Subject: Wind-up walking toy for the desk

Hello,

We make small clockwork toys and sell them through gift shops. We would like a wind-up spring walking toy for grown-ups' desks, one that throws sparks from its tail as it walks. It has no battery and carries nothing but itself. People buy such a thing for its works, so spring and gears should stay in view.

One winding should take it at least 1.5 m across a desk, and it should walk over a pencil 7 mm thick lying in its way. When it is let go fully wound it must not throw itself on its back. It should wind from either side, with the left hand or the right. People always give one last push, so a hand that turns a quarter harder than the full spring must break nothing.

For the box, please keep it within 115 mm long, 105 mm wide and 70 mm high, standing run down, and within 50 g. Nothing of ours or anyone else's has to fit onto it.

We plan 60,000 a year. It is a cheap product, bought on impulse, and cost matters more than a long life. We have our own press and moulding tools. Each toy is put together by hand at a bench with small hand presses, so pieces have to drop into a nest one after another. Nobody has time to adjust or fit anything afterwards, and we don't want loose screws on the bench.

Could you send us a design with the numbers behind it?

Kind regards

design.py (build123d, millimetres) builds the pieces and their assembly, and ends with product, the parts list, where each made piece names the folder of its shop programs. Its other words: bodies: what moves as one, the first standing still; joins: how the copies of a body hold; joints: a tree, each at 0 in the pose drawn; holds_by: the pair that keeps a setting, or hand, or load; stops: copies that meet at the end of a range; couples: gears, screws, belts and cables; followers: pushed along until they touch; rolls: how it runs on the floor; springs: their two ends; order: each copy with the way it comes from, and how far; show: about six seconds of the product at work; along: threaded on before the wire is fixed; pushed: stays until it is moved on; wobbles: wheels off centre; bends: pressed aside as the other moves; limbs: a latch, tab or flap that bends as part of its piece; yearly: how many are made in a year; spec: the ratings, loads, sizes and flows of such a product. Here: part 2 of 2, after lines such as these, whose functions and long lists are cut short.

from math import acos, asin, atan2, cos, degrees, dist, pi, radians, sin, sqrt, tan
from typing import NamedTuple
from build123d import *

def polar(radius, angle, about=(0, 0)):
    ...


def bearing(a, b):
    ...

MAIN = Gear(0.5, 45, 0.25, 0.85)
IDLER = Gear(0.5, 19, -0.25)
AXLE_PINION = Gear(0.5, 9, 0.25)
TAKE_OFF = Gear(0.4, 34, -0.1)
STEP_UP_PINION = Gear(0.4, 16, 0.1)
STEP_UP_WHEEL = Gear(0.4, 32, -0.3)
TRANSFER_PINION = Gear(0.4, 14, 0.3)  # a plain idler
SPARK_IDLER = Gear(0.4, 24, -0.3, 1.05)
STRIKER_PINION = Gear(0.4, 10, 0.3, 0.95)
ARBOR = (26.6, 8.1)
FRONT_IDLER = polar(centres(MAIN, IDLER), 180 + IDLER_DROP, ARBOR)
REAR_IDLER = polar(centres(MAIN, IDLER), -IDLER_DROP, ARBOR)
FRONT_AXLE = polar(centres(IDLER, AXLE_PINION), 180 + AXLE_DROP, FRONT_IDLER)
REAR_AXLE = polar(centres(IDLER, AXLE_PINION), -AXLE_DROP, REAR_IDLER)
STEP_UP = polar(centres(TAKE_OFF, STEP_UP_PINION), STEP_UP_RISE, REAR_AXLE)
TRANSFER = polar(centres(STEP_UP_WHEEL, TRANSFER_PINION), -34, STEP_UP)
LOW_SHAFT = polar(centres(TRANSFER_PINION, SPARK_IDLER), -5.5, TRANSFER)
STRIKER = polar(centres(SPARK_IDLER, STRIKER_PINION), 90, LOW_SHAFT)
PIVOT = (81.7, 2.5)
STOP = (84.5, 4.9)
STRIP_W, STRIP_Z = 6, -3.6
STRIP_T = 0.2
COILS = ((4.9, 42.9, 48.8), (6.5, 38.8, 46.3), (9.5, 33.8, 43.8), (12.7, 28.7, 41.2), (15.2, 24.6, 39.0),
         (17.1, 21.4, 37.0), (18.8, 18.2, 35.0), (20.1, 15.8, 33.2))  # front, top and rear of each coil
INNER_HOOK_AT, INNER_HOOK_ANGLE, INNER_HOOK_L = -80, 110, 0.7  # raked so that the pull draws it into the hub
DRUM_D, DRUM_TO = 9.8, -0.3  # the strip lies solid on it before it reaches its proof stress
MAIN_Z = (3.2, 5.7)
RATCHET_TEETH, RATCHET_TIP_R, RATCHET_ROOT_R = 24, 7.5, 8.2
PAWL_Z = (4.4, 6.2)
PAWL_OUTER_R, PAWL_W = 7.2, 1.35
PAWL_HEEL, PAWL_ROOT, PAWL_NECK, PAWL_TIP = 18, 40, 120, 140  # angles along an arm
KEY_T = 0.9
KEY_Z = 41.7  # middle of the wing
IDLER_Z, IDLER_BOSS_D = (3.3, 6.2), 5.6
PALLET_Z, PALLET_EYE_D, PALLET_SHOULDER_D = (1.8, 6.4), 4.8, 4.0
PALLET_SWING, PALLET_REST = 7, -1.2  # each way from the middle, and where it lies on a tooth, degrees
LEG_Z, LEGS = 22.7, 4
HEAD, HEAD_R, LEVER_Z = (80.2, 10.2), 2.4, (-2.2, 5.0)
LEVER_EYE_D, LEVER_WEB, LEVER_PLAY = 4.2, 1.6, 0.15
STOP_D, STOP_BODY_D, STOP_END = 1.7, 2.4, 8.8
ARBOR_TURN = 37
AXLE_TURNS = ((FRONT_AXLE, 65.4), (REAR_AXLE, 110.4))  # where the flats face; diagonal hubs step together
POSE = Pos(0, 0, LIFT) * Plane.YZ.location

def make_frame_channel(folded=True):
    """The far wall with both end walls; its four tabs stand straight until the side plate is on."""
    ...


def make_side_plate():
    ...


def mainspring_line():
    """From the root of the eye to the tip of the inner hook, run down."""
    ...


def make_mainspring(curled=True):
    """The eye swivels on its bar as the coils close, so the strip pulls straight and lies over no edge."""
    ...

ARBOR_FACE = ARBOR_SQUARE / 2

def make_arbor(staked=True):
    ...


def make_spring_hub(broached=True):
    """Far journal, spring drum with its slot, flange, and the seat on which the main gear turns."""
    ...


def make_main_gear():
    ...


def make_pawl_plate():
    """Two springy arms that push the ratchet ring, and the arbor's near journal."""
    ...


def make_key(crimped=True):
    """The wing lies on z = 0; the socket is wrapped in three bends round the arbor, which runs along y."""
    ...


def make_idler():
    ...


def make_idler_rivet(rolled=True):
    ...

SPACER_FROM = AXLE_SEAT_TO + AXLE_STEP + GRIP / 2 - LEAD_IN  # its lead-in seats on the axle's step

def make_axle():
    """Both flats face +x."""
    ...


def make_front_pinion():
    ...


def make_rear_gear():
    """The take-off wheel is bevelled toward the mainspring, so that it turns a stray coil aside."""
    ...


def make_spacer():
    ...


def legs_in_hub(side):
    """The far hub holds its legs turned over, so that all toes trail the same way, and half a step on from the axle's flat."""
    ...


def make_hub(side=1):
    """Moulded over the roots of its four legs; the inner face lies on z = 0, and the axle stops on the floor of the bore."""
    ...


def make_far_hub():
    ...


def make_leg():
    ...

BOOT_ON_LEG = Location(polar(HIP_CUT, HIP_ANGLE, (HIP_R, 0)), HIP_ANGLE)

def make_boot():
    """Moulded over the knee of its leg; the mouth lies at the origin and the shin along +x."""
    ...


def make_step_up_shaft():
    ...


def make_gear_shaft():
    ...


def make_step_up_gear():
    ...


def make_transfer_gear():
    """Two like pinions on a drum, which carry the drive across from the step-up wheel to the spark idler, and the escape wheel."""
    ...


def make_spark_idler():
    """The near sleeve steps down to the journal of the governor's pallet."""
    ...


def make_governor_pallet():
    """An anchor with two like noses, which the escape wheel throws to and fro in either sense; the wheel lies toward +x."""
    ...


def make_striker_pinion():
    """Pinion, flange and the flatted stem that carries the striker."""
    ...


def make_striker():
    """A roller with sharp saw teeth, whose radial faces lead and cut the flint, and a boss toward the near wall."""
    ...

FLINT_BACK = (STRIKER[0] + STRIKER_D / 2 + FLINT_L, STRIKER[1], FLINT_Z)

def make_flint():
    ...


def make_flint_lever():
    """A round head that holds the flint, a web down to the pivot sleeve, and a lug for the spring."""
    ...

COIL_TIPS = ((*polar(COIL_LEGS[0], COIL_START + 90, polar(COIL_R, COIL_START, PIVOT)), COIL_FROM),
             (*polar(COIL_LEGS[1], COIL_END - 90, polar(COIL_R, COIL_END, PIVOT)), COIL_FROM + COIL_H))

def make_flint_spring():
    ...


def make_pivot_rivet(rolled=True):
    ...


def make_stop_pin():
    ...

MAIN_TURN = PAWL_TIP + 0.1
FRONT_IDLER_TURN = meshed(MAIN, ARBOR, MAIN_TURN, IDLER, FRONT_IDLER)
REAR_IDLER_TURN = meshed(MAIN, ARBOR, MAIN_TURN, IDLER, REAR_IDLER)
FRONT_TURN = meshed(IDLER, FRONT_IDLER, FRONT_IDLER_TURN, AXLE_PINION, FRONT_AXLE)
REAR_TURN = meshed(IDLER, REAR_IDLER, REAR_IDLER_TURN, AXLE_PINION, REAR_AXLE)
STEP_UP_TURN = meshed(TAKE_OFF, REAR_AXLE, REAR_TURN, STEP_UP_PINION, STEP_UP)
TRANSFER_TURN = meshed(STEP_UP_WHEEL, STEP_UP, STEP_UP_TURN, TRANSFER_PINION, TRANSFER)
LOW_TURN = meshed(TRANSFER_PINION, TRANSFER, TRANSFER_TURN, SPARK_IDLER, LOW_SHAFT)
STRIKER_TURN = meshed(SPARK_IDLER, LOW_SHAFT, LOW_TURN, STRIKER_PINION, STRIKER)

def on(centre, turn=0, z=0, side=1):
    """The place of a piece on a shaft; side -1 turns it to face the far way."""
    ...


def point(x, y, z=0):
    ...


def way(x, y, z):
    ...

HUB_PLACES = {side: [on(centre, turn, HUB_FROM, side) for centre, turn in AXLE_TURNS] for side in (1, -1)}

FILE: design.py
LEG_PLACES = [hub * leg for side, hubs in HUB_PLACES.items() for hub in hubs for leg in legs_in_hub(side)]
KEY_ON_ARBOR = Pos(0, ARBOR_FACE + KEY_T, KEY_Z) * Rot(90, 0, 0)

if __name__ == "__main__":
    idler, rivet, axle, spacer = make_idler(), make_idler_rivet(), make_axle(), make_spacer()
    hub, far_hub, key, leg, boot, shaft = make_hub(), make_far_hub(), make_key(), make_leg(), make_boot(), make_gear_shaft()
    assembly = Compound(children=[
        POSE * make_frame_channel(),  # Frame channel-1
        POSE * make_side_plate(),  # Side plate-1
        POSE * make_mainspring(),  # Mainspring-1
        on(ARBOR, ARBOR_TURN) * make_arbor(),  # Arbor-1
        on(ARBOR, ARBOR_TURN) * make_spring_hub(),  # Spring hub-1
        on(ARBOR) * make_pawl_plate(),  # Pawl plate-1
        on(ARBOR, MAIN_TURN) * make_main_gear(),  # Main gear-1
        on(ARBOR, ARBOR_TURN - 90) * KEY_ON_ARBOR * key,  # Key-1
        on(ARBOR, ARBOR_TURN + 180, side=-1) * KEY_ON_ARBOR * key,  # Key-2
        on(FRONT_IDLER, FRONT_IDLER_TURN) * idler,  # Idler-1
        on(REAR_IDLER, REAR_IDLER_TURN) * idler,  # Idler-2
        *[on(centre) * rivet for centre in (FRONT_IDLER, REAR_IDLER)],  # Idler rivet
        *[on(centre, turn) * axle for centre, turn in AXLE_TURNS],  # Axle
        on(FRONT_AXLE, FRONT_TURN) * make_front_pinion(),  # Front pinion-1
        on(REAR_AXLE, REAR_TURN) * make_rear_gear(),  # Rear gear-1
        *[on(REAR_AXLE, 0, SPACER_FROM, side) * spacer for side in (1, -1)],  # Spacer
        *[place * hub for place in HUB_PLACES[1]],  # Hub
        *[place * far_hub for place in HUB_PLACES[-1]],  # Far hub
        *[place * leg for place in LEG_PLACES],  # Leg
        *[place * BOOT_ON_LEG * boot for place in LEG_PLACES],  # Boot
        on(STEP_UP) * make_step_up_shaft(),  # Step-up shaft-1
        *[on(centre) * shaft for centre in (TRANSFER, LOW_SHAFT, STRIKER)],  # Gear shaft
        on(STEP_UP, STEP_UP_TURN) * make_step_up_gear(),  # Step-up gear-1
        on(TRANSFER, TRANSFER_TURN) * make_transfer_gear(),  # Transfer gear-1
        on(LOW_SHAFT, LOW_TURN) * make_spark_idler(),  # Spark idler-1
        on(LOW_SHAFT, bearing(LOW_SHAFT, TRANSFER) + PALLET_REST) * make_governor_pallet(),  # Governor pallet-1
        on(STRIKER, STRIKER_TURN) * make_striker_pinion(),  # Striker pinion-1
        on(STRIKER, STRIKER_TURN) * make_striker(),  # Striker-1
        POSE * make_flint_lever(),  # Flint lever-1
        POSE * Pos(FLINT_BACK) * Rot(0, -90, 0) * make_flint(),  # Flint-1
        POSE * make_flint_spring(),  # Flint spring-1
        on(PIVOT) * make_pivot_rivet(),  # Pivot rivet-1
        on(STOP) * make_stop_pin(),  # Stop pin-1
    ])


def made(name, material, finish, **more):
    return {name: {"folder": name.lower().replace(" ", "_").replace("-", "_"), "material": material, "finish": finish, **more}}


def pressed(a, b):
    return [a, b, "press"]


def hinge(name, centre, z=0, **more):
    return {"name": name, "type": "hinge", "on": "frame", "moves": name, "at": point(*centre, z), "axis": NEAR, **more}


def mesh(follows, drive, follower, driver, between):
    return {"follows": follows, "drive": drive, "ratio": -driver.teeth / follower.teeth, "between": between}


def pawl(number, side):
    """One arm of the pawl plate, which bends inward about its root."""
    root = polar(side * (PAWL_OUTER_R - PAWL_W / 2), PAWL_ROOT - 2)
    x0, x1, (y0, y1) = -RATCHET_ROOT_R, RATCHET_ROOT_R, sorted((root[1], side * RATCHET_ROOT_R))
    return {"name": f"pawl {number}", "of": "Pawl plate-1", "box": [[x0, y0, PAWL_Z[0] - 0.1], [x1, y1, PAWL_Z[1] + 0.1]],
            "at": point(ARBOR[0] + root[0], ARBOR[1] + root[1], sum(PAWL_Z) / 2), "axis": NEAR, "range": [0, 7]}


def put(*copies, side=1, travel=20):
    return {"put": list(copies), "from": way(0, 0, side), "travel": travel}


def legs_of(hub):
    first = list(HUBS).index(hub) * LEGS + 1
    return range(first, first + LEGS)


def hubs_on(axle):
    return [hub for hub in HUBS if hub.endswith(f"-{axle}")]


def wheels(axle):
    return hubs_on(axle) + [f"{name}-{n}" for hub in hubs_on(axle) for n in legs_of(hub) for name in ("Leg", "Boot")]


def wheel_group(hub):
    # A boot is moulded on each leg, and the hub over the roots of all four; neither is pushed on
    return {"group": hub, "steps": [{"put": [f"Leg-{n}" for n in legs_of(hub)]}, put(*[f"Boot-{n}" for n in legs_of(hub)], travel=10), put(hub, travel=10)]}


def on_shaft(name, shaft, *copies):
    return {"group": name, "steps": [{"put": [shaft]}, *[put(copy, travel=40) for copy in copies]]}


NEAR = way(0, 0, 1)
HUBS = {"Hub-1": 1, "Hub-2": 1, "Far hub-1": -1, "Far hub-2": -1}  # each with its side, numbered by its axle
RED, GREEN, BLUE, WHITE = "#e5403c paint", "#4fae4c paint", "#1450cc plastic", "#f2f0ea plastic"
STAINLESS, ACETAL = "stainless steel 304", "acetal (POM)"
SPRING_LINE = mainspring_line()
LEVER_SWING = round(bearing(PIVOT, HEAD) - bearing(PIVOT, STOP) - degrees(asin((LEVER_WEB + STOP_BODY_D) / 2 / dist(PIVOT, STOP))), 1)
LUBRICANT = "silicone oil, 350 cSt"  # harmless to the paint and the plastics
STRIP_MODULUS = 190000
WOUND_R = sqrt((DRUM_D / 2) ** 2 + (SPRING_LINE.length - ARBOR[0]) * STRIP_T / pi)  # coil on coil, but for the run to the front wall
FREE_TURNS = (180 - ARBOR_TURN - INNER_HOOK_AT) / 360 + len(COILS) + 1
WINDING_TURNS = round((WOUND_R - DRUM_D / 2) / STRIP_T - FREE_TURNS, 1)
WOUND_TORQUE = STRIP_MODULUS * STRIP_W * STRIP_T ** 3 / 12 / SPRING_LINE.length * 2 * pi * WINDING_TURNS  # N mm at the arbor
OVERWIND = 1.25  # a hand turns this much harder before it feels that the coils have closed
# Wound solid, the strip bears 1340 MPa on the mean and 1620 at its worst coil, and gives 54 N mm.
# The striker is geared up 34 to 1, so the flint takes 15 N mm of that with the oiled train's losses, and the legs 14 at the most.

product = {
    "name": "Sparking crawler",
    "yearly": 60000,
    "pieces": {
        **made("Frame channel", "steel DC01", RED, set=True),
        **made("Side plate", "steel DC01", RED),
        **made("Mainspring", "stainless spring steel 301", "stainless steel", flexible=True, set=True),
        **made("Arbor", STAINLESS, "stainless steel", set=True),
        **made("Spring hub", "zinc", "zinc"),
        **made("Pawl plate", ACETAL, WHITE),
        **made("Main gear", "PA6", WHITE),
        **made("Key", "steel DC01", GREEN, set=True),
        **made("Idler", ACETAL, WHITE),
        **made("Idler rivet", "brass C260", "brass", set=True),
        **made("Axle", STAINLESS, "stainless steel"),
        **made("Front pinion", "PA6", WHITE),
        **made("Rear gear", "PA6", WHITE),
        **made("Spacer", "PA6", WHITE),
        **made("Hub", "ABS", WHITE),
        **made("Far hub", "ABS", WHITE),
        **made("Leg", STAINLESS, "stainless steel"),
        **made("Boot", "TPE", BLUE),
        **made("Step-up shaft", STAINLESS, "stainless steel"),
        **made("Gear shaft", STAINLESS, "stainless steel"),
        **made("Step-up gear", ACETAL, WHITE),
        **made("Transfer gear", "PA6", WHITE),
        **made("Spark idler", ACETAL, WHITE),
        **made("Governor pallet", "zinc", "zinc"),
        **made("Striker pinion", "PA6", WHITE),
        **made("Striker", "alloy steel 42CrMo4", "blackened steel"),
        **made("Flint lever", "zinc", "zinc"),
        "Flint": {"bought": "soft toy flint 2.4 x 5", "material": "ferrocerium", "finish": "dark grey", "grams": 0.152},
        **made("Flint spring", "stainless spring steel 301", "stainless steel", flexible=True),
        **made("Pivot rivet", STAINLESS, "stainless steel", set=True),
        **made("Stop pin", ACETAL, WHITE),
    },
    "bodies": {
        "frame": ["Frame channel-1", "Side plate-1", "Idler rivet-1", "Idler rivet-2", "Pivot rivet-1", "Stop pin-1"],
        "main gear": ["Main gear-1"],
        "arbor": ["Arbor-1", "Spring hub-1", "Pawl plate-1", "Key-1", "Key-2"],
        "front idler": ["Idler-1"],
        "rear idler": ["Idler-2"],
        "front axle": ["Axle-1", "Front pinion-1", *wheels(1)],
        "rear axle": ["Axle-2", "Rear gear-1", "Spacer-1", "Spacer-2", *wheels(2)],
        "step-up": ["Step-up shaft-1", "Step-up gear-1"],
        "transfer": ["Gear shaft-1", "Transfer gear-1"],
        "spark idler": ["Gear shaft-2", "Spark idler-1"],
        "pallet": ["Governor pallet-1"],
        "striker": ["Gear shaft-3", "Striker pinion-1", "Striker-1"],
        "flint lever": ["Flint lever-1", "Flint-1"],
    },
    "joins": [
        ["Frame channel-1", "Side plate-1", "crimp"],  # four folded tabs
        ["Idler rivet-1", "Side plate-1", "stake"],
        ["Idler rivet-2", "Side plate-1", "stake"],
        ["Pivot rivet-1", "Frame channel-1", "stake"],
        ["Arbor-1", "Spring hub-1", "stake"],
        pressed("Pawl plate-1", "Arbor-1"),
        *[[key, "Arbor-1", "crimp"] for key in ("Key-1", "Key-2")],
        *[pressed(copy, "Axle-1") for copy in ("Front pinion-1", *hubs_on(1))],
        *[pressed(copy, "Axle-2") for copy in ("Rear gear-1", "Spacer-1", "Spacer-2", *hubs_on(2))],
        *[[copy, f"Leg-{n}", "overmould"] for hub in HUBS for n in legs_of(hub) for copy in (hub, f"Boot-{n}")],
        pressed("Step-up gear-1", "Step-up shaft-1"),
        pressed("Transfer gear-1", "Gear shaft-1"),
        pressed("Spark idler-1", "Gear shaft-2"),
        pressed("Striker pinion-1", "Gear shaft-3"),
        pressed("Striker-1", "Striker pinion-1"),
        ["Flint-1", "Flint lever-1", "glue"],
    ],
    "joints": [
        hinge("main gear", ARBOR, MAIN_Z[0]),
        # One full winding; against the main gear the ratchet clicks on without end from run to run
        {**hinge("winding", ARBOR, MAIN_Z[0]), "on": "main gear", "moves": "arbor",
         "range": [round(-360 * WINDING_TURNS), 0], "holds_by": ["Pawl plate-1", "Main gear-1"]},
        hinge("front idler", FRONT_IDLER, IDLER_Z[1]),
        hinge("rear idler", REAR_IDLER, IDLER_Z[1]),
        hinge("front axle", FRONT_AXLE),
        hinge("rear axle", REAR_AXLE),
        hinge("step-up", STEP_UP),
        hinge("transfer", TRANSFER),
        hinge("spark idler", LOW_SHAFT),
        hinge("pallet", LOW_SHAFT, sum(PALLET_Z) / 2, range=[-PALLET_SWING - PALLET_REST, PALLET_SWING - PALLET_REST]),
        hinge("striker", STRIKER),
        hinge("flint lever", PIVOT, range=[-LEVER_SWING, 0]),  # with a new flint; it creeps 15 degrees past 0 as that wears
    ],
    "stops": [{"joint": "flint lever", "at": -LEVER_SWING, "between": ["Flint lever-1", "Stop pin-1"]}],
    "couples": [
        mesh("front idler", "main gear", IDLER, MAIN, ["Idler-1", "Main gear-1"]),
        mesh("rear idler", "main gear", IDLER, MAIN, ["Idler-2", "Main gear-1"]),
        mesh("front axle", "front idler", AXLE_PINION, IDLER, ["Front pinion-1", "Idler-1"]),
        mesh("rear axle", "rear idler", AXLE_PINION, IDLER, ["Rear gear-1", "Idler-2"]),
        mesh("step-up", "rear axle", STEP_UP_PINION, TAKE_OFF, ["Step-up gear-1", "Rear gear-1"]),
        mesh("transfer", "step-up", TRANSFER_PINION, STEP_UP_WHEEL, ["Transfer gear-1", "Step-up gear-1"]),
        mesh("spark idler", "transfer", SPARK_IDLER, TRANSFER_PINION, ["Spark idler-1", "Transfer gear-1"]),
        mesh("striker", "spark idler", STRIKER_PINION, SPARK_IDLER, ["Striker pinion-1", "Spark idler-1"]),
    ],
    "limbs": [pawl(1, 1), pawl(2, -1)],
    "followers": [
        {"joint": "flint lever", "between": ["Flint-1", "Striker-1"], "toward": 1},
        # The escape wheel pushes each nose out in turn; the pallet's inertia brakes the train with the square of its speed.
        {"joint": "pallet", "between": ["Governor pallet-1", "Transfer gear-1"], "pushed": True},
        *[{"joint": f"pawl {n}", "between": [f"pawl {n}", "Main gear-1"], "toward": -1} for n in (1, 2)],
    ],
    # Both axles are driven. The wheels are centred but rimless, four legs each, and so bob like eccentric ones
    "rolls": {"along": [0, -1, 0], "driven_by": "rear axle", "wobbles": True,
              "wheels": [[axle, *[f"Boot-{n}" for n in legs_of(hub)]]
                         for number, axle in enumerate(("front axle", "rear axle"), 1) for hub in hubs_on(number)]},
    "springs": [
        {"copy": "Flint spring-1", "from": ["frame", point(*COIL_TIPS[0])], "to": ["flint lever", point(*COIL_TIPS[1])]},
    ],
    # The mainspring is the only drive: a clock spring from the front wall to the hub's slot, which the hub winds coil on coil.
    "bends": [["Mainspring-1", "Spring hub-1"]],
    # The channel lies on its far wall in a nest. A comb, slid in through the open underside, holds every shaft upright
    # and the flint lever back until the side plate is on.
    "order": [
        {"put": ["Frame channel-1"]},
        put("Pivot rivet-1"),
        # The mainspring is hooked on the hub in the open; its tongue goes in straight and is then curled round the anchor bar.
        {"group": "motor", "steps": [{"put": ["Arbor-1"]}, put("Spring hub-1", side=-1, travel=50), put("Mainspring-1", side=-1, travel=50),
                                     put("Main gear-1", travel=50), put("Pawl plate-1", travel=50)]},
        put("@motor", travel=50),
        on_shaft("spark idler", "Gear shaft-2", "Spark idler-1"), put("@spark idler"),
        on_shaft("transfer", "Gear shaft-1", "Transfer gear-1"), put("@transfer"),
        on_shaft("striker", "Gear shaft-3", "Striker pinion-1", "Striker-1"), put("@striker"),
        on_shaft("step-up", "Step-up shaft-1", "Step-up gear-1"), put("@step-up"),
        put("Governor pallet-1"),
        # The press that seats each axle's gear clocks it to the flats, and the nest holds both axles by their far flats at AXLE_TURNS.
        on_shaft("rear axle", "Axle-2", "Rear gear-1"), put("@rear axle", travel=40),
        on_shaft("front axle", "Axle-1", "Front pinion-1"), put("@front axle", travel=40),
        put("Stop pin-1"),
        put("Flint spring-1"),
        {"group": "flint", "steps": [{"put": ["Flint lever-1"]}, {"put": ["Flint-1"], "from": way(-1, 0, 0), "travel": 8}]},
        put("@flint"),
        # The side plate meets the arbor, the axles, the step-up shaft, the stop pin, the gear shafts and the pivot in turn, and the teeth last.
        {"group": "side", "steps": [{"put": ["Side plate-1"]}, put("Idler-1", "Idler-2", side=-1), put("Idler rivet-1", "Idler rivet-2", side=-1)]},
        put("@side", travel=40),
        # Every journal, both idlers, the pallet, the ratchet and the coils now get a drop of LUBRICANT; the striker and the flint stay dry.
        put("Spacer-1"), put("Spacer-2", side=-1),
        *[step for hub, side in HUBS.items() for step in (wheel_group(hub), put(f"@{hub}", side=side))],
        put("Key-1"), put("Key-2", side=-1),
    ],
    "spec": {
        "size": [93, 101, 61],
        "grams": 45,
        "lubricant": f"{LUBRICANT}, at all journals, idlers, pallet, ratchet and coils",
        "loads": [{"joint": "winding", "newton_metres": round(OVERWIND * WOUND_TORQUE / 1000, 3)}],
    },
    "show": [
        {"move": {"winding": -720}, "seconds": 2},
        {"move": {"main gear": 180}, "seconds": 4, "steady": True},
    ],
}
